Subject: Tool box for service fitters

Hello,

We supply fitters who work out of vans. They keep asking for a cantilever tool box on two levels: a deep bottom for the big tools, and tray space above that swings outward so that everything is in view at once. We expect to sell 50,000 a year. It sells on price, so it has to be cheap to make, but it must last for years at perhaps twenty openings a day.

Shut, with whatever it is carried by, it must fit a shelf bay 400 mm long, 185 mm deep and 240 mm high. Empty, it should weigh no more than 3.2 kg. It carries 10 kg of tools in one hand: up to 3 kg of it small parts on the upper level, the rest below. A drill case of 300 x 120 x 90 mm must drop straight into the bottom when the box is open.

Any tray must stay level within 2 degrees as it moves, or the screws end up in one heap. An empty tray should come out with a pull of 20 N or less. With the bottom empty and any one tray out and full, the box must not tip. Small parts need separate compartments, at least 50 mm each way, that the fitter can merge. Any lid must stay open by itself.

The box lives with oil, knocks, damp and a closed van at 60 °C. It should shed dust and drizzle, but needn't be watertight. It must lock with an ordinary 30 mm padlock with a 4 mm shackle, which the fitter buys. We want it in our house blue.

The maker is a general metalwares firm with presses, folding, welding, riveting, machining and a paint line. It has the usual outside suppliers for castings, mouldings, wire, turned and headed parts, plating and fasteners.

Regards,
Purchasing

# The design

**What the fitter's day asks of the box**

Full, the box weighs (10 + 2.6) kg × 9.81 = 124 N, or 62 N for each half if two halves share it. I take 85 N on each of two handles, because the pull there slants, as worked out under the grip. At the 2.9 kg estimated below, the full weight is 2% higher, which the factors on rod and lid cover. The other cases are 70 N on the floor, 15 N in each tray, and one tray out with all 30 N in it, over an empty base.

The drill case sets the opening. The shelf bay sets the outside.

**Two half trays, not one**

| Choice | Alternative | Why it loses |
|---|---|---|
| Two half-width trays, one to each side | One full-width tray | To uncover 120 mm it travels 120 mm. Even with feet at the edge of a 185 mm box, its centre is 28 mm outside them: with 3 kg of parts, about 4.7 kg × 28 = 132 kg·mm against 1.1 kg × 92 = 101. It tips. |
| Steel sheet, 0.6 mm | Polypropylene shells | Equal panel stiffness needs 0.6 × ∛(210/1.4) = 3.2 mm, and the pivots would carry load in a material that softens at 60 °C. |
| | Aluminium sheet | It needs 0.6 × ∛3 = 0.87 mm and is lighter, but dearer; steel should meet 3.2 kg, at an estimated 2.9. |
| Links of 72 mm | 60 mm, same travel | They lean 31.1°, so starting the tray takes 0.60 of its weight instead of 0.48. |
| | 90 mm, same travel | From the same base pivots, the upper eye reaches 49 mm above the tray floor and hits the lid's skirt, whose edge is at 41.5 mm. Lower pivots would clear it, but 0.48 already keeps the estimated pull under 20 N. |
| A handle on each lid | One handle on one lid | The whole load hangs on one half, and the lift swings that tray open. |

The base is 160 mm wide and 105 mm high, and each tray 78.5 mm wide. Every tray has its own lid, which travels with it.

**Keeping the trays level, with no spring**

Two equal links at each tray end form a parallelogram with pivots 22.5 mm apart. They lean 25.5° inward when shut and 25.5° outward when open, so a tray travels 2 × 72 × sin 25.5° = 62 mm. It rises 7 mm in the middle and comes back to the same height. Its weight holds it at both ends of travel, so no spring is needed.

Shut, the tray floor rests on the turned-in lips of the base ends. Open, it rests on the base's long rim, 14 to 16 mm in from the tray's inner edge. More travel would soon tip the box. The two links stay at least 22.5 × cos 25.5° − 14 = 6.3 mm apart.

**Pivots that turn after painting**

Each rivet has a shoulder 0.4 mm longer than the part that turns on it. Setting the hollow tail clamps a 2 mm spacer to the panel and leaves the link or lid free. The spacer keeps moving sheet off the painted wall. The coat takes about 0.1 mm of the end play.

I estimate 125 N in the worst link. Beside the eye that is 125 / (8 × 1.5) = 10 MPa. The end panels are 1 mm thick: against a tilting rivet they are (1/0.6)³ = 4.6 times as stiff as shell sheet.

**Roof, lock and grip**

The lids slope up at 9° to a ridge, where their lips overlap by about 8 mm to shed dirt. The rear lip lies 0.4 mm above the front one. A slot in each ridge takes the shackle, which ties the lids together and so locks the trays.

A lid opens until its rear hem meets the tray's outer wall. Its roof then hangs outside the hinge and holds it open.

Each handle is a 6 mm rod bail whose legs bear on the ridge when raised. A grip stands about 70 mm above its lid's hinge and 70 mm inside it, so one hand round both grips must also pull each half inward with about 60 N. That makes 62 × √2 = 88 N along the slant, less a little for the lid's own weight: 85 N. This pull presses the legs on to the ridge and keeps the lid shut. With half of 85 N at each end, at most 80 mm from mid-grip, the rod sees 42.5 × 80 / 21.2 = 160 MPa. Should one grip bear all 124 N, it sees 62 × 80 / 21.2 = 234. S235 yields at 235, so the rod is S355, which leaves a factor of 1.5. 

**Pieces and how they are made**

At 50,000 boxes a year press tools pay for all the sheet parts.

| Piece (count) | Material | Process and what it asks |
|---|---|---|
| Base shell (1) | DC01, 0.6 | Progressive die; shallow embosses clear of the bends |
| Base end (2) | DC01, 1.0 | Drawn pan, pierced; generous corners |
| Tray shell (2) | DC01, 0.6 | Progressive die, then walls folded under a gooseneck punch, as the rims overhang; the punch is relieved for the wall ribs |
| Tray end (2 right, 2 left) | DC01, 1.0 | Notched blank, flanges folded singly; a tool for each hand |
| Lid (front, rear) | HC260LA, 0.8 | Drawn, trimmed, pierced from the side, hemmed last |
| Bracket (4) | DC01, 1.0 | Pressed, with weld projections |
| Link (8) | DC01, 1.5 | Progressive die, both eyes at one station |
| Spacer (20) | DC01, 2.0 | Compound die |
| Rivet (16 link, 4 lid) | C10C | Cold headed |
| Handle (2) | S355 rod, 6 | Wire former |
| Divider (8) | PP, 1.5 | Injection moulded, flat |

Rivets, handles and dividers come from suppliers, to drawing. The padlock is the fitter's.

**Assembly, with paint near the end**

1. Spot weld the ends into the base shell and the tray shells.
2. Lay each handle on its lid, set the brackets over its ends and projection weld them.
3. Rivet the lids to their trays, with spacers. Below its hem, the outer tray rim stops 18 mm short of the end panel to let the riveting horn in.
4. Stand the trays on the base; add spacers, links and rivets.
5. Powder coat the whole box blue, then fit the dividers.

**Check against the brief**

| Target | Verdict |
|---|---|
| 400 x 185 x 240 mm shut | Met: 361 over the rivets, 166 over the lids or 169 over the dropped grips, 216 to the raised grips |
| 3.2 kg empty | Not shown yet: the design mass is 2.6 kg, but sheet areas and coat suggest nearer 2.9. To be weighed before release |
| 10 kg in one hand | Missed by one grip, which lets the box open. By both, to be tested: estimated peak is 93 MPa in the lid, where skirt meets ridge. All the load on one grip would make it 93 × 124 / 85 = 136. DC01 yields from 140; HC260LA, from 260, leaves a factor of 1.9 for jolts in walking |
| Drill case 300 x 120 x 90 | Met with the lids open: 338 between lips, 126 between open trays, 103 deep. Lids left shut overhang the gap, and the case won't pass: 2 × 62 − 8 = 116 |
| Level within 2° | To be tested: play alone, 0.5 mm over 20.3 mm, gives 1.4°. The 0.2 mm left up to 2° must cover wear and errors in links and holes: tolerances to be set, and the tilt measured on new and worn pivots |
| Pull of 20 N | To be tested. Tray and lid, about 8.3 N × 0.48 = 4 N, plus friction; estimated at up to 13 N at mid-length |
| No tipping with one full tray out | Met by estimate, even with all 3 kg in one tray; to be tested. With 70 mm of travel the load would stand 41 mm outside the feet and tip the box at about 2.8 kg. With 62 mm it stands 33 mm outside: 2.8 × 41 / 33 = 3.5 kg |
| Compartments of 50 mm | Met: five a tray, 57 x 66 mm or more; pulling a divider merges two. Wall ribs keep small washers from slipping past |
| Lids stay open | Met: the middle of the open roof hangs 12 mm outside the hinge |
| Padlock, 4 mm shackle | Met: slot 5.1 mm clear after coating |
| Dust and drizzle; damp, oil, 60 °C; years of use | To be tested |
| Knocks | Missed by an open lid, which can bend its tray's wall; the shut box is to be drop-tested |
| House blue | Open: the powder coat is blue, but the buyer has still to name the shade |
| Cheap to make | Not costed: prices for tools, parts and labour have still to be worked out |

**Trade-offs I accept, and faults I don't**

- No shaft joins the two ends of a tray. Pulled at one end, it can skew and jam. I don't accept that: the pull there must be measured too, and if it passes 20 N, the pivots need less play.
- The lids must shut together or front first. Otherwise the front one stays about 3° ajar and takes no padlock.
- Lifted by one grip, the box tries to open. A catch at the ridge must hold the shut lids together. One grip may then bear all 124 N. The rod and the lids are made for that, but the catch has still to be worked out for the same load.
- A lid turns 77.5° and stops 3.5° short of upright. Pulling an open lid further, from about 25 N, is estimated to bend the tray wall. Everyday knocks exceed that: the lid must stop on the 1 mm end panels instead. The shape of that stop has still to be worked out, and tested.
- A divider must pass between the rim hems, which leaves 2.4 mm at each side wall, enough for small washers to slip by. Upright ribs, pressed 2.2 mm inward in the tray walls in line with each divider, close that to 0.2 mm. On the outer wall each takes the place of a tile. Beside the floor's bend a hole of about 2.5 mm stays, which thin pins can pass.
- Coating after riveting leaves the lapped faces with pretreatment only. If they rust in the damp test, the sheet must be zinc-coated.
- Twenty loose spacers add handling.
- The lids' end play depends on the jig that sets the tray's length.

**A box that can open in the hand**

The model that follows doesn't yet have the catch or the new lid stop. Both hold up its release.

design.py (build123d, millimetres) builds the pieces and their assembly, and ends with product, the parts list, where each made piece names the folder of its shop programs. Its other words: bodies: what moves as one, the first standing still; joins: how the copies of a body hold; order: each copy with the way it comes from, and how far; show: about six seconds of the product at work; carries: the load of its use; yearly: how many are made in a year; spec: the ratings, loads, sizes and flows of such a product.

FILE: design.py
"""Two-level steel cantilever tool box, standing open."""
from math import acos, atan2, cos, degrees, pi, radians, sin, tan

from build123d import *


# Sheet
T, END_T = 0.6, 1  # shells, and the ends that carry the rivets
HEM_R, COAT = 0.7, 0.06  # the hems are open, so that the ends' flanges slide under them
SUNK, BEAD_TOP = 0.8, 1.2  # depth of the pressed panels and beads, and a bead's crown
SLOPE = 50  # their walls, from the press stroke

# Base
LENGTH, WIDTH, BASE_H = 350, 160, 105
BASE_SEAM, BASE_HEM = 168, 5
BASE_R, BASE_LAND, CORNER_R = 3, 4.7, 8.7  # the round bottom edge is two bends, with a narrow land for the bumps
TILE_L, TILE_H, TILE_R, TILE_PROUD = 26.5, 18.5, 1.8, 0.6
COLUMNS, COLUMN_PITCH, ROWS, ROW_PITCH, GRID_Z = 11, 29.6, 4, 21, 55
FIELD_L, FIELD_H = 88, 42  # plain field in the grid
BUMP_L, BUMP_W, BUMP_H, BUMP_PITCH, BUMPS = 5, 3.4, 1, 90, 4
FOOT_D, FOOT_H, FOOT_X, FOOT_Y = 12, 1.5, 150, 65  # pressed feet, as far out as the bends allow
RIB_L, RIB_W, RIB_H, RIB_X, RIB_Y = 135, 36, 1.2, 72, 28  # floor ribs

# Ends
END_R = 4.2
END_DEPTH = 18  # weld flanges, which lap the shells' walls and floors by 11 or more
BASE_LIP, TRAY_LIP, LIP_R = 6, 2.4, 2  # the top edges are turned in, not hemmed; the shut trays stand on the base's
NOTCH_W, NOTCH_TOP = 1, 3.6  # a tray end's flanges are folded singly: reliefs part the floor flange from the sides
HINGE_EASE = 1  # a tray end falls away from the shut lid toward the hinge, so that the lid lands at the ridge
GROOVE_IN, BEAD_IN, PANEL_IN = 4.6, 8.2, 11.4  # borders of the base end, from its edge
TRAY_BORDER, TRAY_BORDER_TOP = 7.5, 10  # inside the bead of a tray end, from its edge
BOSS_D, CLEAR_D = 13, 21  # under each spacer: a land on the base end, a break in the tray end's bead

# Trays
TRAY_W, INNER_H, OUTER_H, TRAY_R = 78.5, 60.5, 45, 1
TRAY_SEAM_IN, TRAY_SEAM_OUT = 173.5, 169
INNER_BAND, OUTER_BAND, RIM_SLOPE, RIM_R = 4.5, 2, 4, 0.8
RIM_SKIRT = 11  # length of its straight lower part
INNER_RIM_END, RELIEF = 164, 0.5
OUTER_RIM_END = 156  # leaves 18 for the riveter's horn behind the lid rivet, and the whole lap for the electrode
MARK_D, MARK_DEEP, MARK_X, MARK_ZS = 5, 0.1, 167.5, (19, 43)  # left on the inner wall by the spot welds
SLIT_W, SLIT_PITCH, SLITS = 2, 2 * COLUMN_PITCH, 4
WALL_RIB_W, WALL_RIB_H, WALL_RIB_R, WALL_RIB_FOOT = 8, 2.2, 3, 3  # pressed inward, to close the gap beside each divider
WALL_RIBS = (1, 44), (-1, 30)  # side, length; they end behind the rims' skirts
TRAY_TILE_Z, TRAY_TILE_H = 23.5, 25

# Links and rivets; the far end is the same
LINK_L, LINK_W, LINK_T, SWING = 72, 14, 1.5, 25.5  # more swing would let one full tray tip the box
LINK_RIB_L, LINK_RIB_W, LINK_RIB_H = 48, 6.5, 1.2
PIVOT_YS, PIVOT_Z = (47.5, 70), 62.5
SPACER_D, SPACER_T = 14, 2
EYE_D, TAIL_D = 6, 4
EYE_PLAY, END_PLAY = 0.25, 0.4  # on bare steel: the box is coated after riveting, which takes 0.1 of the end play
HEAD_D, HEAD_H, HEAD_RIM = 9.2, 1.8, 0.5
TAIL_BORE, SET_D, SET_H, SET_R = 2.6, 6.2, 0.6, 0.4  # the hollow tail as rolled over

# Lids: y runs from the hinge to the ridge, z out of the roof
LID_T, LID_TOP, LID_BACK, LID_R = 0.8, 15, 9, 5
HINGE_IN, HINGE_Z = 7.5, 36
ROOF, LID_OPEN = 9, 86.5  # slope of the lid when shut and open
SKIRT_END, SKIRT_LOW, NOSE_Z, NOSE_R, EAR_BACK, EAR_R = 66.5, 10, 8.5, 3, 6, 6
NICK_Y, NICK_R = -1.5, 1.5  # round notch between the ear and the rear edge
RIDGE_Y, RIDGE_R, RIDGE_LIP = 70.5, 1.6, 10.5  # the lip is level when shut
RIDGE_FOOT = 12.5  # where the skirts run into the ridge
RIDGE_TOPS = 24, 26.2  # the rear lip lies over the front one, so the lids shut together, or the front one first
RIDGE_HEM, HEM_GAP = 5, 0.2  # the lip's edge is folded back underneath
BACK_HEM = 2.3  # stiffens the rear edge, which carries the box between the rivets
LOCK_L, LOCK_H, LOCK_R, LOCK_Z = 11, 5.4, 2, 19.2  # takes the 4 mm shackle of a 30 mm padlock
PANEL_L, PANEL_W, PANEL_Y, PANEL_R = 335, 63, 33.5, 2.5
SEAT_DEEP, SEAT_PLAY = 0.6, 0.3
BADGE_AT, BADGE_SIZE, BADGE_BOW = (130, 39.5), (37, 16), 5  # label fields of the rear lid, each framed by a bead
LABEL_AT, LABEL_SIZE = (-132.5, 18), (51, 16)

# Handles
ROD_D, ROD_END, LEG_X, ROD_CHAMFER = 6, 81, 56, 0.5
HANDLE_Y, HANDLE_LIFT, SOCKET_PLAY = 46, 0.2, 0.7  # the rod's ends in their sockets
KNEE_R, LEG_START, LEG_ANGLE, LEG_R, LEG_BEND, LEG_RUN, GRIP_R = 7.5, 3, 7, 19, 66.5, 14.5, 12  # raised on the shut box, the grips meet
HANDLE_TURNS = 92.5, 3.5  # front and rear, on their lids
BRACKET_T, BRACKET_X, SOCKET_L, SOCKET_ROOT = 1, 64, 16, 1
BRACKET_SIDE = [(0, 14.5, 2.5), (16, 14.5, 2), (19.5, 9.5, 5), (37, 7, 7.5)]  # x, y, corner radius
DIMPLES, DIMPLE_D, DIMPLE_DEEP = [(5.5, 10), (5.5, -10), (29, 0)], 3, 0.3
PIP_H = 0.8  # weld projections, pressed out under the dimples; they collapse as the bracket is welded

DIVIDER_T, DIVIDER_W, DIVIDER_R, DIVIDER_DROP, DIVIDER_GAP = 1.5, 72.5, 3, 3, 0.1
DIVIDER_FRAME, DIVIDER_RIB, DIVIDER_SUNK, CELLS = 6, 3, 0.3, 3
NUB_L, NUB_W, NUB_H, NUB_Y, NUB_DROP = 4.5, 1.5, 0.45, 33.5, 15  # crush ribs, 0.07 tight in the coated slits

# Worked out
END_X = LENGTH / 2
BASE_BEND, TRAY_BEND, HEM_BEND = BASE_R + T + BASE_LAND * sin(radians(45)), TRAY_R + T, HEM_R + T
REACH, RISE = LINK_L * sin(radians(SWING)), LINK_L * cos(radians(SWING))
TRAY_SHUT = (WIDTH - TRAY_W) / 2
TRAY_OPEN = TRAY_SHUT + 2 * REACH
HINGE_Y = HINGE_IN - TRAY_W / 2
TRAY_HOLES = [(TRAY_SHUT + REACH - y, PIVOT_Z + RISE - BASE_H) for y in PIVOT_YS] + [(HINGE_Y, HINGE_Z)]
SIDE_FLANGES = [(side, radius + RELIEF, high - HEM_BEND - RELIEF) for side, radius, high in ((-1, END_R, OUTER_H), (1, LIP_R, INNER_H))]  # side, relief, top edge
NOTCH_YS = [side * (TRAY_W / 2 - T - radius - NOTCH_W / 2) for side, radius, _ in SIDE_FLANGES]
BASE_HOLES = [(side * y, PIVOT_Z) for side in (-1, 1) for y in PIVOT_YS]
EYE_X = END_X + SPACER_T + END_PLAY / 2
LID_X = EYE_X + LID_T
FOLD_R = LID_T + HEM_GAP / 2
LID_EDGE = (HINGE_IN + TILE_PROUD + 2 * COAT + FOLD_R - (LID_BACK - FOLD_R) * cos(radians(LID_OPEN))) / sin(radians(LID_OPEN))  # open, its hem lies on the tiles
SEAT_Z = LID_TOP - SUNK - SEAT_DEEP
SOCKET_Z = SEAT_DEEP + HANDLE_LIFT + ROD_D / 2
TILE_XS = [(i - (COLUMNS - 1) / 2) * COLUMN_PITCH for i in range(COLUMNS)]
TILE_ZS = [GRID_Z + (i - (ROWS - 1) / 2) * ROW_PITCH for i in range(ROWS)]
TILES = [(x, z) for x in TILE_XS for z in TILE_ZS if abs(x) > FIELD_L / 2 or abs(z - GRID_Z) > FIELD_H / 2]
BUMP_XS = [(i - (BUMPS - 1) / 2) * BUMP_PITCH for i in range(BUMPS)]
SLIT_XS = [(i - (SLITS - 1) / 2) * SLIT_PITCH for i in range(SLITS)]

# Folded sections, from the middle of the floor outward: (straight, bend angle, inside radius)
BASE_RUN = [(WIDTH / 2 - BASE_BEND, 45, BASE_R), (BASE_LAND, 45, BASE_R), (BASE_H - BASE_BEND - HEM_BEND, 180, HEM_R), (BASE_HEM, 0, 0)]
INNER_RUN, OUTER_RUN = (
    [(TRAY_W / 2 - TRAY_BEND, 90, TRAY_R), (high - TRAY_BEND - HEM_BEND, 180, HEM_R), (band, -45, RIM_R), (RIM_SLOPE, 45, RIM_R), (RIM_SKIRT, 0, 0)]
    for high, band in ((INNER_H, INNER_BAND), (OUTER_H, OUTER_BAND)))

LOW = (Align.CENTER, Align.CENTER, Align.MIN)
FOOTED = (Align.CENTER, Align.MIN)


def polar(length, angle):
    return Vector(length, 0).rotate(Axis.Z, angle)


def roof(y, below=0):
    """Height of the shut lid's underside over the tray's floor."""
    return HINGE_Z + (LID_TOP - LID_T - below) / cos(radians(ROOF)) + (y - HINGE_Y) * tan(radians(ROOF))


def folded(run, thickness=T):
    """Section of a folded sheet, which starts along x."""
    with BuildSketch() as section:
        with BuildLine():
            at, way = Vector(0, thickness / 2), Vector(1, 0)
            for straight, angle, radius in run:
                edge = Line(at, at + way * straight)
                if angle:
                    edge = JernArc(edge @ 1, way, radius + thickness / 2, angle)
                at, way = edge @ 1, edge % 1
        trace(line_width=thickness)
    return section.sketch


def rounded(corners):
    """Outline through (x, y, corner radius)."""
    with BuildSketch() as outline:
        Polygon(*[c[:2] for c in corners], align=None)
        for x, y, radius in corners:
            if radius:
                fillet(outline.vertices().sort_by_distance((x, y))[0], radius)
    return outline.sketch


def oblong(length, width, radius=None):
    """A rounded rectangle; without a radius, its ends are round."""
    with BuildSketch() as outline:
        RectangleRounded(length, width, radius) if radius else SlotOverall(length, width)
    return outline.sketch


def disc(diameter):
    with BuildSketch() as outline:
        Circle(diameter / 2)
    return outline.sketch


def pad(outline, height, slope=45, grow=0):
    """A pad with sloping walls on z = 0; a negative height points down."""
    with BuildPart() as part:
        with BuildSketch():
            add(outline)
            if grow:
                offset(amount=grow)
        extrude(amount=abs(height), taper=slope)
        if height < 0:
            mirror(about=Plane.XY, mode=Mode.REPLACE)
    return part.part


def emboss(places, outline, height, thickness=T):
    """Raises pads along each place's z, from the sheet's face there to its other side."""
    form = pad(outline, height)
    add([place * Pos(Z=thickness) * form for place in places])
    add([place * form for place in places], mode=Mode.SUBTRACT)


def sink(outline, face, depth, skin, grow=0):
    """Sinks a field into the face of a form (or raises one, if depth is negative), keeping the sheet's thickness on its walls."""
    shift = skin * tan(radians(90 - SLOPE) / 2)
    form = pad(outline, -depth, SLOPE, grow + (shift if depth > 0 else -shift))
    add(Pos(Z=face - skin) * form, mode=Mode.SUBTRACT if depth > 0 else Mode.ADD)


def bead(outline, face, height, skin):
    """Raises a bead round an outline on the face of a form."""
    sink(outline, face, -height, skin, BEAD_TOP + height * tan(radians(SLOPE)))
    sink(outline, face + height, height, skin)


def make_base_shell():
    with BuildPart() as shell:
        with BuildSketch(Plane.YZ):
            add(folded(BASE_RUN))
        extrude(amount=BASE_SEAM, both=True)
        wall = Pos(Y=WIDTH / 2 - T) * Rot(X=-90)
        emboss([wall * Pos(x, -z) for x, z in TILES], oblong(TILE_L, TILE_H, TILE_R), TILE_PROUD)
        land = Pos(0, WIDTH / 2 - BASE_BEND, BASE_R + T) * Rot(X=225) * Pos(0, -BASE_LAND / 2, BASE_R)
        emboss([land * Pos(X=x) for x in BUMP_XS], oblong(BUMP_L, BUMP_W), BUMP_H)
        emboss([Pos(x, FOOT_Y, T) * Rot(X=180) for x in (-FOOT_X, FOOT_X)], disc(FOOT_D), FOOT_H)
        emboss([Pos(x, RIB_Y) for x in (-RIB_X, RIB_X)], oblong(RIB_L, RIB_W), RIB_H)
        mirror(about=Plane.XZ)
    return shell.part


def base_end_form(skin):
    """All that lies behind the outer (skin 0) or inner face of a base end; z points out of the box."""
    half, floor = WIDTH / 2 - T, T

    def border(inset):
        return Pos(0, (BASE_H + floor) / 2) * oblong(2 * (half - inset), BASE_H - floor - 2 * inset, PANEL_R)

    with BuildPart() as form:
        with BuildSketch(Plane.XY.offset(-skin)):
            x, low, high = half - skin, floor + skin, BASE_H - skin
            add(rounded([(-x, low, CORNER_R - skin), (x, low, CORNER_R - skin), (x, high, 0), (-x, high, 0)]))
        extrude(amount=skin - 2 * END_DEPTH)
        fillet(form.edges().group_by(Axis.Z)[-1].sort_by(Axis.Y)[:-1], END_R - skin)
        pan = fillet(form.edges().group_by(Axis.Z)[-1].sort_by(Axis.Y)[-1], LIP_R - skin)
        sink(border(GROOVE_IN), 0, SUNK, skin)
        sink(border(BEAD_IN - SUNK), -SUNK, -SUNK, skin)
        sink(border(PANEL_IN), 0, SUNK, skin)
        for x, y in BASE_HOLES:
            sink(Pos(x, y) * disc(BOSS_D + 2 * SUNK * tan(radians(SLOPE))), -SUNK, -SUNK, skin)
        add(pan, mode=Mode.INTERSECT)
    return form.part


def make_base_end():
    with BuildPart() as end:
        add(base_end_form(0))
        add(base_end_form(END_T), mode=Mode.SUBTRACT)
        split(bisect_by=Plane.XY.offset(-END_DEPTH))
        with Locations((0, BASE_H, -BASE_LIP - END_DEPTH)):
            Box(WIDTH, 2 * LIP_R, END_DEPTH, align=LOW, mode=Mode.SUBTRACT)
        with Locations(*[(side * (WIDTH / 2 - T), BASE_H) for side in (-1, 1)]):
            Box(2 * END_R, 2 * LIP_R, 2 * END_DEPTH, mode=Mode.SUBTRACT)
        with Locations(*BASE_HOLES):
            Hole(TAIL_D / 2)
    return end.part


def make_tray_shell():
    with BuildPart() as shell:
        with BuildSketch(Plane.YZ):
            add(folded(OUTER_RUN))
            mirror(about=Plane.YZ, mode=Mode.REPLACE)
            add(folded(INNER_RUN))
        extrude(amount=TRAY_SEAM_IN, both=True)
        with Locations(*[(end * (TRAY_SEAM_OUT + END_DEPTH / 2), -TRAY_W / 2) for end in (-1, 1)]):
            Box(END_DEPTH, 2 * (TRAY_BEND + 2 * RELIEF), INNER_H, align=LOW, mode=Mode.SUBTRACT)
        for side, high, band, end in ((1, INNER_H, INNER_BAND, INNER_RIM_END), (-1, OUTER_H, OUTER_BAND, OUTER_RIM_END)):
            with BuildSketch(Plane.XY.offset(high - HEM_BEND - band + RELIEF)):  # slits, and the rim's ends
                with Locations((0, side * (TRAY_W / 2 - T - HEM_R - RIM_SLOPE))):
                    with GridLocations(SLIT_PITCH, 0, SLITS, 1):
                        Rectangle(SLIT_W, 2 * RIM_SLOPE)
                    with GridLocations(2 * end + END_DEPTH, 0, 2, 1):
                        Rectangle(END_DEPTH, 2 * RIM_SLOPE)
            extrude(amount=-2 * RIM_SKIRT, mode=Mode.SUBTRACT)
        wall = Pos(Y=T - TRAY_W / 2) * Rot(X=90)
        tiled = [x for x in TILE_XS if min(abs(x - slit) for slit in SLIT_XS) > TILE_L / 2]  # the ribs take the other places
        emboss([wall * Pos(x, TRAY_TILE_Z) for x in tiled], oblong(TILE_L, TRAY_TILE_H, TILE_R), TILE_PROUD)
        for side, length in WALL_RIBS:
            outside = Pos(Y=side * TRAY_W / 2) * Rot(X=90 * side)
            emboss([outside * Pos(x, side * (WALL_RIB_FOOT + length / 2)) for x in SLIT_XS], oblong(WALL_RIB_W, length, WALL_RIB_R), WALL_RIB_H)
        with BuildSketch(Plane.XZ.offset(-TRAY_W / 2)), Locations(*[(x, z) for x in (-MARK_X, MARK_X) for z in MARK_ZS]):
            Circle(MARK_D / 2)
        extrude(amount=MARK_DEEP, mode=Mode.SUBTRACT)
    return shell.part


def tray_outline(half, floor, below, radius):
    return rounded([(-half, floor, radius), (half, floor, radius), (half, roof(half, below), radius), (-half, roof(-half, below + HINGE_EASE), radius)])


def tray_end_form(skin):
    """All that lies behind the outer or inner face of a tray's right end."""
    half = TRAY_W / 2 - T
    with BuildPart() as form:
        with BuildSketch(Plane.XY.offset(-skin)):
            add(tray_outline(half - skin, T + skin, skin, 0))
        extrude(amount=skin - 2 * END_DEPTH)
        fillet(form.edges().group_by(Axis.Z)[-1].sort_by(Axis.X)[0], END_R - skin)
        smooth = form.edges().filter_by(Axis.Y).filter_by_position(Axis.X, -half - 1, 0)
        fillet(form.edges() - smooth - form.edges().group_by(Axis.Z)[0] - form.edges().group_by(Axis.Y)[0], LIP_R - skin)
        with BuildSketch(Plane.YZ.offset(NOTCH_YS[0])), Locations((T + LIP_R, -LIP_R)):  # the floor flange's bend
            Rectangle(LIP_R, LIP_R, align=(Align.MAX, Align.MIN))
            Circle(LIP_R - skin, mode=Mode.SUBTRACT)
        extrude(amount=NOTCH_YS[1] - NOTCH_YS[0], mode=Mode.SUBTRACT)
        bead(tray_outline(half - TRAY_BORDER, T + TRAY_BORDER, TRAY_BORDER_TOP, PANEL_R / 2), 0, SUNK, skin)
        for x, y in TRAY_HOLES:
            sink(Pos(x, y) * disc(CLEAR_D), SUNK, SUNK, skin)
    return form.part


def make_tray_end_right():
    half = TRAY_W / 2 - T
    with BuildPart() as end:
        add(tray_end_form(0))
        add(tray_end_form(END_T), mode=Mode.SUBTRACT)
        split(bisect_by=Plane.XY.offset(-END_DEPTH))
        with Locations((0, OUTER_H, -TRAY_LIP - END_DEPTH)):
            Box(2 * (half - LIP_R), OUTER_H, END_DEPTH, align=LOW, mode=Mode.SUBTRACT)
        with BuildSketch():  # the side flanges run from the shell's bends to its hems
            for (side, radius, top), notch in zip(SIDE_FLANGES, NOTCH_YS):
                with Locations((side * half, TRAY_BEND - END_DEPTH), (side * half, top)):
                    Rectangle(2 * radius, END_DEPTH, align=FOOTED)
                with Locations((notch, 0)):
                    SlotOverall(2 * NOTCH_TOP, NOTCH_W, rotation=90)
        extrude(amount=-END_DEPTH, mode=Mode.SUBTRACT)
        with Locations(*TRAY_HOLES):
            Hole(TAIL_D / 2)
    return end.part


def make_tray_end_left():
    return mirror(make_tray_end_right(), Plane.YZ)


def bracket_outline():
    return rounded([(x, -y, r) for x, y, r in BRACKET_SIDE] + BRACKET_SIDE[::-1])


def ridge_knee(rear, skin):
    """Where the ridge's wall meets its lip, on the outer or inner face."""
    return Vector(RIDGE_Y + skin, RIDGE_TOPS[rear] - skin * tan(radians(45 + ROOF / 2)))


def lid_form(skin, rear):
    """All that lies under the outer (skin 0) or inner face of a lid."""
    top, half, low = LID_TOP - skin, LID_X - skin, -2 * SKIRT_LOW
    knee = ridge_knee(rear, skin)
    tip = knee + polar(2 * RIDGE_LIP - 2 * skin, -ROOF)
    with BuildPart() as form:
        with Locations((0, skin - LID_BACK, low)):
            Box(2 * half, RIDGE_Y + LID_BACK, top - low, align=(Align.CENTER, Align.MIN, Align.MIN))
        fillet([e for e in form.edges() if e.center().Y < RIDGE_Y - 1 and e.center().Z > low + 1], LID_R - skin)
        with Locations((0, 0, low)):
            Box(2 * half, 2 * (LID_BACK - skin), LID_EDGE - LID_T / 4 - skin - low, align=LOW)
        foot = [e for e in form.edges().group_by(Axis.Y)[-1] if e.center().Z > low + 1]
        with BuildSketch(Plane.YZ):
            add(rounded([(knee.X, low, 0), (tip.X, low, 0), (tip.X, tip.Y, 0), (knee.X, knee.Y, RIDGE_R + LID_T - skin)]))
        extrude(amount=half + LID_R, both=True)
        fillet([form.edges().sort_by_distance(e @ 0.5)[0] for e in foot], RIDGE_R + skin)
        sink(Pos(0, PANEL_Y) * oblong(PANEL_L, PANEL_W, PANEL_R), LID_TOP, SUNK, skin)
        with BuildSketch() as seat:
            add(bracket_outline())
            offset(amount=SEAT_PLAY + SEAT_DEEP * tan(radians(SLOPE)))
        for turn in (0, 180):
            sink(Pos(0, HANDLE_Y) * Rot(Z=turn) * Pos(BRACKET_X, 0) * seat.sketch, LID_TOP - SUNK, SEAT_DEEP, skin)
        if rear:
            x, y = BADGE_SIZE[0] / 2, BADGE_SIZE[1] / 2
            with BuildSketch() as badge:
                with BuildLine():
                    Line((x, -y), (x, y))
                    ThreePointArc((x, y), (0, y + BADGE_BOW), (-x, y))
                    Line((-x, y), (-x, -y))
                    ThreePointArc((-x, -y), (0, -y - BADGE_BOW), (x, -y))
                make_face()
                fillet(badge.vertices(), PANEL_R / 2)
            for field in (Pos(BADGE_AT) * badge.sketch, Pos(LABEL_AT) * oblong(*LABEL_SIZE, PANEL_R / 2)):
                bead(field, LID_TOP - SUNK, SEAT_DEEP, skin)
    return form.part

def lid_hem(length, way, hemmed):
    """Section of a lid's edge, which folds back at x = 0, to the left (way 1) or right; or the same edge before it is folded."""
    run = [(LID_T, way * 180, HEM_GAP / 2), (length, 0, 0)] if hemmed else [(LID_T + pi * (LID_T + HEM_GAP) / 2 + length, 0, 0)]
    return Pos(X=-LID_T) * folded(run, LID_T)

def make_lid(rear, hemmed=True):
    back, high = -LID_BACK - LID_T, RIDGE_TOPS[rear] + LID_T
    fold = ridge_knee(rear, LID_T) + polar(RIDGE_LIP - LID_T - FOLD_R, -ROOF)
    front = fold.X - LID_T / 2
    with BuildPart() as lid:
        add(lid_form(0, rear))
        add(lid_form(LID_T, rear), mode=Mode.SUBTRACT)
        with BuildSketch(Plane.YZ):  # rear edge, ear, tapered skirt and ridge
            add(rounded([(back, high, 0), (back, LID_EDGE, 0), (NICK_Y, LID_EDGE, NICK_R),
                         (-EAR_BACK, EAR_R / 2, NOSE_R), (-EAR_BACK, -SKIRT_LOW, EAR_R), (SKIRT_END, NOSE_Z, NOSE_R),
                         (RIDGE_Y - RIDGE_R, RIDGE_FOOT, RIDGE_R), (front, RIDGE_FOOT, 0), (front, high, 0)]))
        extrude(amount=LID_X, both=True, mode=Mode.INTERSECT)
        with BuildSketch(Plane.YZ), Locations(Pos(fold) * Rot(Z=-ROOF)):
            add(lid_hem(RIDGE_HEM, -1, hemmed))
        extrude(amount=LID_X, both=True)
        with BuildSketch(Plane.YZ), Locations(Pos(-LID_BACK, LID_EDGE) * Rot(Z=-90)):
            add(lid_hem(BACK_HEM, 1, hemmed))
        extrude(amount=LID_X - LID_R - LID_T, both=True)
        with BuildSketch(Plane.YZ):
            Circle(EYE_D / 2)
        extrude(amount=LENGTH, both=True, mode=Mode.SUBTRACT)
        with BuildSketch(Plane.XZ.offset(-RIDGE_Y)):
            with Locations((0, LOCK_Z)):
                RectangleRounded(LOCK_L, LOCK_H, LOCK_R)
        extrude(amount=3 * LID_T, both=True, mode=Mode.SUBTRACT)
    return lid.part


def make_front_lid():
    return make_lid(rear=False)


def make_rear_lid():
    return make_lid(rear=True)


def bracket_form(skin, welded):
    """All that lies under the outer or inner face of a bracket, whose socket is closed at its outer end."""
    radius, top = (ROD_D + SOCKET_PLAY) / 2 + BRACKET_T - skin, BRACKET_T - skin
    with BuildPart() as form:
        with Locations((SOCKET_L, 0, top - ROD_D)):
            Box(4 * SOCKET_L, 3 * SOCKET_L, ROD_D, align=LOW)
        with BuildSketch():
            SlotCenterToCenter(2 * SOCKET_L, 2 * radius)
        extrude(amount=SOCKET_Z + radius)
        split(bisect_by=Plane.YZ.offset(-ROD_D))
        fillet(form.edges().group_by(Axis.Z)[-1].sort_by(Axis.X)[1:], radius - SOCKET_PLAY / 4)
        root = form.edges().filter_by_position(Axis.Z, top - 0.01, top + 0.01).filter_by_position(Axis.Y, -ROD_D, ROD_D)
        fillet(root.filter_by_position(Axis.X, 0, 2 * SOCKET_L), SOCKET_ROOT + skin)
        if not (welded and skin):  # dimples above, projections below
            deep = DIMPLE_DEEP if welded else PIP_H
            with Locations(*[(x, y, top - deep) for x, y in DIMPLES]):
                Cone(DIMPLE_D / 4, DIMPLE_D / 2, deep, align=LOW, mode=Mode.SUBTRACT)
    return form.part


def make_bracket(welded=True):
    """As it lies welded on the lid, or as pressed, standing on its three projections."""
    with BuildPart() as bracket:
        add(bracket_form(0, welded))
        add(bracket_form(BRACKET_T, welded), mode=Mode.SUBTRACT)
        extrude(bracket_outline(), amount=2 * ROD_D, both=True, mode=Mode.INTERSECT)
    return bracket.part


def make_handle():
    start, end = (Vector(0, 1, 0).rotate(Axis.X, angle) for angle in (LEG_ANGLE, LEG_ANGLE + LEG_BEND))
    inward = Vector(-1, 0, 0)
    with BuildPart() as handle:
        with BuildLine():
            pin = Line((ROD_END, 0, 0), (LEG_X + KNEE_R, 0, 0))
            knee = TangentArc(pin @ 1, pin @ 1 + (inward + start) * KNEE_R, tangent=inward)
            foot = Line(knee @ 1, knee @ 1 + start * LEG_START)
            bow = TangentArc(foot @ 1, foot @ 1 + (start + end) * LEG_R * tan(radians(LEG_BEND / 2)), tangent=start)
            leg = Line(bow @ 1, bow @ 1 + end * LEG_RUN)
            corner = TangentArc(leg @ 1, leg @ 1 + (end + inward) * GRIP_R, tangent=end)
            Line(corner @ 1, corner @ 1 + inward * (LEG_X - GRIP_R))
        with BuildSketch(Plane.YZ.offset(ROD_END)):
            Circle(ROD_D / 2)
        sweep()
        chamfer(handle.edges().sort_by(Axis.X)[-1], ROD_CHAMFER)
        mirror(about=Plane.YZ)
    return handle.part


def make_link():
    with BuildPart() as link:
        with BuildSketch():
            SlotCenterToCenter(LINK_L, LINK_W)
            with GridLocations(LINK_L, 0, 2, 1):
                Circle(EYE_D / 2, mode=Mode.SUBTRACT)
        extrude(amount=LINK_T)
        emboss([Pos()], oblong(LINK_RIB_L, LINK_RIB_W), LINK_RIB_H, LINK_T)
    return link.part


def make_spacer():
    with BuildPart() as spacer:
        with BuildSketch():
            Circle(SPACER_D / 2)
            Circle(TAIL_D / 2, mode=Mode.SUBTRACT)
        extrude(amount=SPACER_T)
    return spacer.part


def make_rivet(eye_t):
    """A semi-tubular shoulder rivet as set. It clamps the spacer to the end, whose face is z = 0; only the eye turns, on the shoulder."""
    shoulder, neck, rolled = (EYE_D - EYE_PLAY) / 2, SPACER_T + eye_t + END_PLAY, -END_T - SET_H
    with BuildPart() as rivet:
        with BuildSketch(Plane.XZ):
            with BuildLine():
                Polyline((0, neck + HEAD_H), (0, -END_T), (TAIL_BORE / 2, -END_T), (TAIL_BORE / 2, rolled), (SET_D / 2, rolled), (SET_D / 2, -END_T),
                         (TAIL_D / 2, -END_T), (TAIL_D / 2, SPACER_T), (shoulder, SPACER_T), (shoulder, neck), (HEAD_D / 2, neck), (HEAD_D / 2, neck + HEAD_RIM))
                TangentArc((0, neck + HEAD_H), (HEAD_D / 2, neck + HEAD_RIM), tangent=(1, 0))
            make_face()
        revolve(axis=Axis.Z)
        fillet(rivet.edges().group_by(Axis.Z)[0].filter_by(GeomType.CIRCLE), SET_R)
    return rivet.part


def make_link_rivet():
    return make_rivet(LINK_T)


def make_lid_rivet():
    return make_rivet(LID_T)


def make_divider():
    half = DIVIDER_W / 2
    field = half - DIVIDER_FRAME
    with BuildPart() as divider:
        extrude(tray_outline(half, T, DIVIDER_DROP, DIVIDER_R), amount=DIVIDER_T)
        with BuildSketch(mode=Mode.PRIVATE) as cells:
            add(tray_outline(field, T + DIVIDER_FRAME, DIVIDER_DROP + DIVIDER_FRAME, 0))
            with GridLocations((2 * field + DIVIDER_RIB) / CELLS, 0, CELLS - 1, 1):
                Rectangle(DIVIDER_RIB, INNER_H, align=FOOTED, mode=Mode.SUBTRACT)
            with Locations((0, OUTER_H / 2 + DIVIDER_RIB)), GridLocations(0, OUTER_H / CELLS, 1, CELLS - 1):
                Rectangle(DIVIDER_W, DIVIDER_RIB, mode=Mode.SUBTRACT)
            fillet(cells.vertices(), DIVIDER_RIB / 3)
        sink(cells.sketch, DIVIDER_T, DIVIDER_SUNK, 0)
        for at in ((NUB_Y, INNER_H - NUB_DROP), (-NUB_Y, OUTER_H - NUB_DROP)):
            sink(Pos(at) * oblong(NUB_L, NUB_W), DIVIDER_T, -NUB_H, 0)
    return divider.part


def turn_to_meet(moving, fixed, distance, way):
    """How far a point turns about the origin until it is that far from a fixed one, on the given side of it."""
    apart = degrees(acos((moving.length ** 2 + fixed.length ** 2 - distance ** 2) / (2 * moving.length * fixed.length)))
    return (degrees(atan2(fixed.Y, fixed.X) - atan2(moving.Y, moving.X)) + way * apart + 180) % 360 - 180


# A raised handle bears with its legs on the ridge; let go, its grip lies on the lid's rear edge.
AXLE = Vector(HANDLE_Y, SEAT_Z + SOCKET_Z)
BOW = polar(KNEE_R + LEG_START, LEG_ANGLE) + polar(LEG_R, LEG_ANGLE + 90)
GRIP = BOW + polar(LEG_R, LEG_ANGLE + LEG_BEND - 90) + polar(LEG_RUN + GRIP_R, LEG_ANGLE + LEG_BEND)
CREST_R = RIDGE_R + LID_T
CRESTS = [Vector(RIDGE_Y + CREST_R, top - CREST_R * tan(radians(45 + ROOF / 2))) for top in RIDGE_TOPS]
RAISED = [turn_to_meet(BOW, crest - AXLE, LEG_R + ROD_D / 2 + CREST_R, 1) for crest in CRESTS]
DROPPED = turn_to_meet(GRIP, Vector(LID_R - LID_BACK, LID_TOP - LID_R) - AXLE, LID_R + ROD_D / 2, -1)

# Places. The rear half is the front half turned round.
BASE = Pos(Z=FOOT_H)
HALVES = [BASE, BASE * Rot(Z=180)]
ENDS = [Plane.YZ.offset(END_X).location, Rot(Z=180) * Plane.YZ.offset(END_X).location]
TRAYS = [half * Pos(0, -TRAY_OPEN, BASE_H) for half in HALVES]
LIDS = [tray * Pos(0, HINGE_Y, HINGE_Z) * Rot(X=LID_OPEN) for tray in TRAYS]
HANDLES = [lid * Pos(0, AXLE.X, AXLE.Y) * Rot(X=turn) for lid, turn in zip(LIDS, HANDLE_TURNS)]
BASE_PINS = [half * Pos(end * END_X, -y, PIVOT_Z) * Rot(Y=90 * end) for half in HALVES for end in (1, -1) for y in PIVOT_YS]
TRAY_PINS = [tray * Pos(end * END_X, y, z) * Rot(Y=90 * end) for tray in TRAYS for end in (1, -1) for y, z in TRAY_HOLES[:2]]
LID_PINS = [tray * Pos(end * END_X, HINGE_Y, HINGE_Z) * Rot(Y=90 * end) for tray in TRAYS for end in (1, -1)]
LINKS = [Plane((low * Pos(Z=EYE_X - END_X)).position, high.position - low.position, low.z_axis.direction).location * Pos(X=LINK_L / 2)
         for low, high in zip(BASE_PINS, TRAY_PINS)]
STACK = [Pos(Z=END_T) * Plane.YZ.offset(-INNER_RIM_END - (i + 1) * (DIVIDER_T + NUB_H + DIVIDER_GAP)).location for i in range(SLITS)]

if __name__ == "__main__":
    base_end, tray_shell, end_right, end_left = make_base_end(), make_tray_shell(), make_tray_end_right(), make_tray_end_left()
    link, spacer, link_rivet, lid_rivet = make_link(), make_spacer(), make_link_rivet(), make_lid_rivet()
    bracket, handle, divider = make_bracket(), make_handle(), make_divider()
    assembly = Compound(children=[
        BASE * make_base_shell(),  # Base shell-1
        *[BASE * end * base_end for end in ENDS],  # Base end
        *[tray * tray_shell for tray in TRAYS],  # Tray shell
        *[tray * ENDS[0] * end_right for tray in TRAYS],  # Right tray end
        *[tray * ENDS[1] * end_left for tray in TRAYS],  # Left tray end
        LIDS[0] * make_front_lid(),  # Front lid-1
        LIDS[1] * make_rear_lid(),  # Rear lid-1
        *[lid * Pos(0, HANDLE_Y, SEAT_Z) * Rot(Z=turn) * Pos(X=BRACKET_X) * bracket for lid in LIDS for turn in (0, 180)],  # Bracket
        *[place * handle for place in HANDLES],  # Handle
        *[place * link for place in LINKS],  # Link
        *[place * spacer for place in BASE_PINS + TRAY_PINS + LID_PINS],  # Spacer
        *[place * link_rivet for place in BASE_PINS + TRAY_PINS],  # Link rivet
        *[place * lid_rivet for place in LID_PINS],  # Lid rivet
        *[tray * place * divider for tray in TRAYS for place in STACK],  # Divider
    ])


def copies(piece, *numbers):
    return [f"{piece}-{n}" for n in numbers]


def steel(folder, material="steel DC01", **more):
    return {"folder": folder, "material": material, "finish": "#0874bd paint", **more}


def half_box(i, side):
    """Bodies, joins, joints, stops, loops and steps of the front (0) or rear (1) half."""
    n, way = i + 1, [2 * i - 1, 0, 0]
    links, lid_pins, dividers = range(4 * i + 1, 4 * i + 5), (2 * i + 1, 2 * i + 2), copies("Divider", *range(SLITS * i + 1, SLITS * n + 1))
    shell, lid, handle = f"Tray shell-{n}", f"{side.title()} lid-1", f"Handle-{n}"
    ends, brackets = [f"Right tray end-{n}", f"Left tray end-{n}"], copies("Bracket", *lid_pins)
    outward = [[-way[0], 0, 0], way]
    up = list(LIDS[i].z_axis.direction)

    def hinge(name, on, moves, place, **more):
        return {"name": name, "type": "hinge", "on": on, "moves": moves, "at": list(place.position), "axis": way, **more}

    def each_end(piece, numbers):
        count = len(numbers) // 2
        return [{"put": copies(piece, *numbers[e * count:(e + 1) * count]), "from": outward[e], "travel": 20} for e in (0, 1)]

    upper, lid_spacers = [k + 8 for k in links], [k + 16 for k in lid_pins]
    fall = HANDLE_TURNS[i]
    return {
        "bodies": {f"{side} tray": [shell, *ends, *copies("Link rivet", *upper), *copies("Lid rivet", *lid_pins), *copies("Spacer", *upper, *lid_spacers), *dividers],
                   f"{side} lid": [lid, *brackets], f"{side} handle": [handle], **{f"link {k}": [f"Link-{k}"] for k in links}},
        "joins": [*[[end, shell, "weld"] for end in ends],  # spot welds through the side and floor flanges
                  *[[bracket, lid, "weld"] for bracket in brackets],  # projection welds at the three pips
                  # each rolled tail also clamps its spacer between the rivet's shoulder and the end
                  *[[f"Link rivet-{k}", f"Base end-{(i + j // 2) % 2 + 1}", "stake"] for j, k in enumerate(links)],
                  *[[f"Link rivet-{k}", ends[j // 2], "stake"] for j, k in enumerate(upper)],
                  *[[f"Lid rivet-{k}", end, "stake"] for k, end in zip(lid_pins, ends)],
                  *[[divider, ends[1], "rests"] for divider in dividers]],  # stowed, they stand on its floor flange, and lift straight out to go in the slits
        "joints": [hinge(f"{side} tray", "base", f"link {links[0]}", BASE_PINS[4 * i], range=[0, 2 * SWING]),
                   *[hinge(f"link {k}", "base", f"link {k}", BASE_PINS[k - 1]) for k in links[1:]],
                   hinge(f"{side} tray pivot", f"link {links[0]}", f"{side} tray", TRAY_PINS[4 * i]),
                   hinge(f"{side} lid", f"{side} tray", f"{side} lid", LIDS[i], range=[0, LID_OPEN - ROOF]),
                   # nothing holds a handle up but the hand: let go, it falls on to the lid
                   hinge(f"{side} handle", f"{side} lid", f"{side} handle", HANDLES[i], range=[fall - DROPPED, fall - RAISED[i]], holds_by="posed")],
        "loops": [{"between": [f"link {k}", f"{side} tray"], "at": list(TRAY_PINS[k - 1].position), "axis": way} for k in links[1:]],
        "stops": [{"joint": f"{side} tray", "at": 0, "between": [shell, "Base shell-1"]},
                  {"joint": f"{side} tray", "at": 2 * SWING, "between": [shell, "Base end-1"]},  # and on the other end, as the shut lid lies on both of its tray's
                  {"joint": f"{side} lid", "at": 0, "between": [lid, shell]},
                  {"joint": f"{side} lid", "at": LID_OPEN - ROOF, "between": [lid, ends[0]]},
                  *[{"joint": f"{side} handle", "at": fall - at, "between": [handle, lid]} for at in (RAISED[i], DROPPED)]],
        "order": [{"group": f"{side} lid", "steps": [{"put": [lid]}, {"put": [handle], "from": up, "travel": 20}, {"put": brackets, "from": up, "travel": 20}]},
                  {"group": f"{side} tray", "steps": [
                      {"put": [shell]}, *[{"put": [end], "from": out, "travel": 20} for end, out in zip(ends, outward)],
                      *each_end("Spacer", lid_spacers), {"put": [f"@{side} lid"], "from": [0, way[0], 0], "travel": 40}, *each_end("Lid rivet", lid_pins)]},
                  {"put": [f"@{side} tray"], "from": [0, 0, 1], "travel": 30},
                  *each_end("Spacer", links), *each_end("Spacer", upper), *each_end("Link", links), *each_end("Link rivet", upper), *each_end("Link rivet", links)],
    }


front, rear = half_box(0, "front"), half_box(1, "rear")
HAND = (HANDLES[1] * Pos(0, GRIP.X, GRIP.Y)).position

product = {
    "name": "Cantilever tool box",
    "yearly": 50000,
    "pieces": {
        "Base shell": steel("base_shell"), "Base end": steel("base_end"), "Tray shell": steel("tray_shell"),
        "Right tray end": steel("tray_end_right"), "Left tray end": steel("tray_end_left"),
        "Front lid": steel("front_lid", "steel HC260LA"), "Rear lid": steel("rear_lid", "steel HC260LA"), "Bracket": steel("bracket", set=True),
        "Handle": steel("handle", "steel S355"), "Link": steel("link"), "Spacer": steel("spacer"),
        "Link rivet": steel("link_rivet", "cold-heading steel C10C", set=True),
        "Lid rivet": steel("lid_rivet", "cold-heading steel C10C", set=True),
        "Divider": {"folder": "divider", "material": "PP", "finish": "clear"},
    },
    "bodies": {"base": ["Base shell-1"], **front["bodies"], **rear["bodies"]},
    "joins": [*[[end, "Base shell-1", "weld"] for end in copies("Base end", 1, 2)], *front["joins"], *rear["joins"]],  # spot welds, on the floor and between the rows of tiles
    **{key: front[key] + rear[key] for key in ("joints", "loops", "stops")},
    "order": [{"put": ["Base shell-1"]}, {"put": ["Base end-1"], "from": [1, 0, 0], "travel": 20}, {"put": ["Base end-2"], "from": [-1, 0, 0], "travel": 20},
              *front["order"], *rear["order"],  # then the box is coated, before the dividers go in
              *[{"put": copies("Divider", k, k + SLITS), "from": [0, 0, 1], "travel": 70} for k in range(SLITS, 0, -1)]],
    "show": [{"move": {"front tray": 2 * SWING, "rear tray": 2 * SWING}, "seconds": 1.2},
             {"move": {"front lid": LID_OPEN - ROOF, "rear lid": LID_OPEN - ROOF}, "seconds": 1},
             {"move": {"front handle": HANDLE_TURNS[0] - RAISED[0], "rear handle": HANDLE_TURNS[1] - RAISED[1]}, "seconds": 0.8},
             {"move": {"front handle": 0, "rear handle": 0}, "seconds": 0.8},
             {"move": {"front lid": 0, "rear lid": 0}, "seconds": 1},
             {"move": {"front tray": 0, "rear tray": 0}, "seconds": 1.2}],
    "carries": [{"on": ["Base shell-1"], "newtons": 70}, {"on": ["Tray shell-1"], "newtons": 15}, {"on": ["Tray shell-2"], "newtons": 15}],
    "spec": {"grams": 2600, "size": [360, None, None],
             "loads": [{"on": "Handle-2", "newtons": 85, "at": list(HAND), "way": list((HAND - LIDS[1].position).normalized())}]},
}
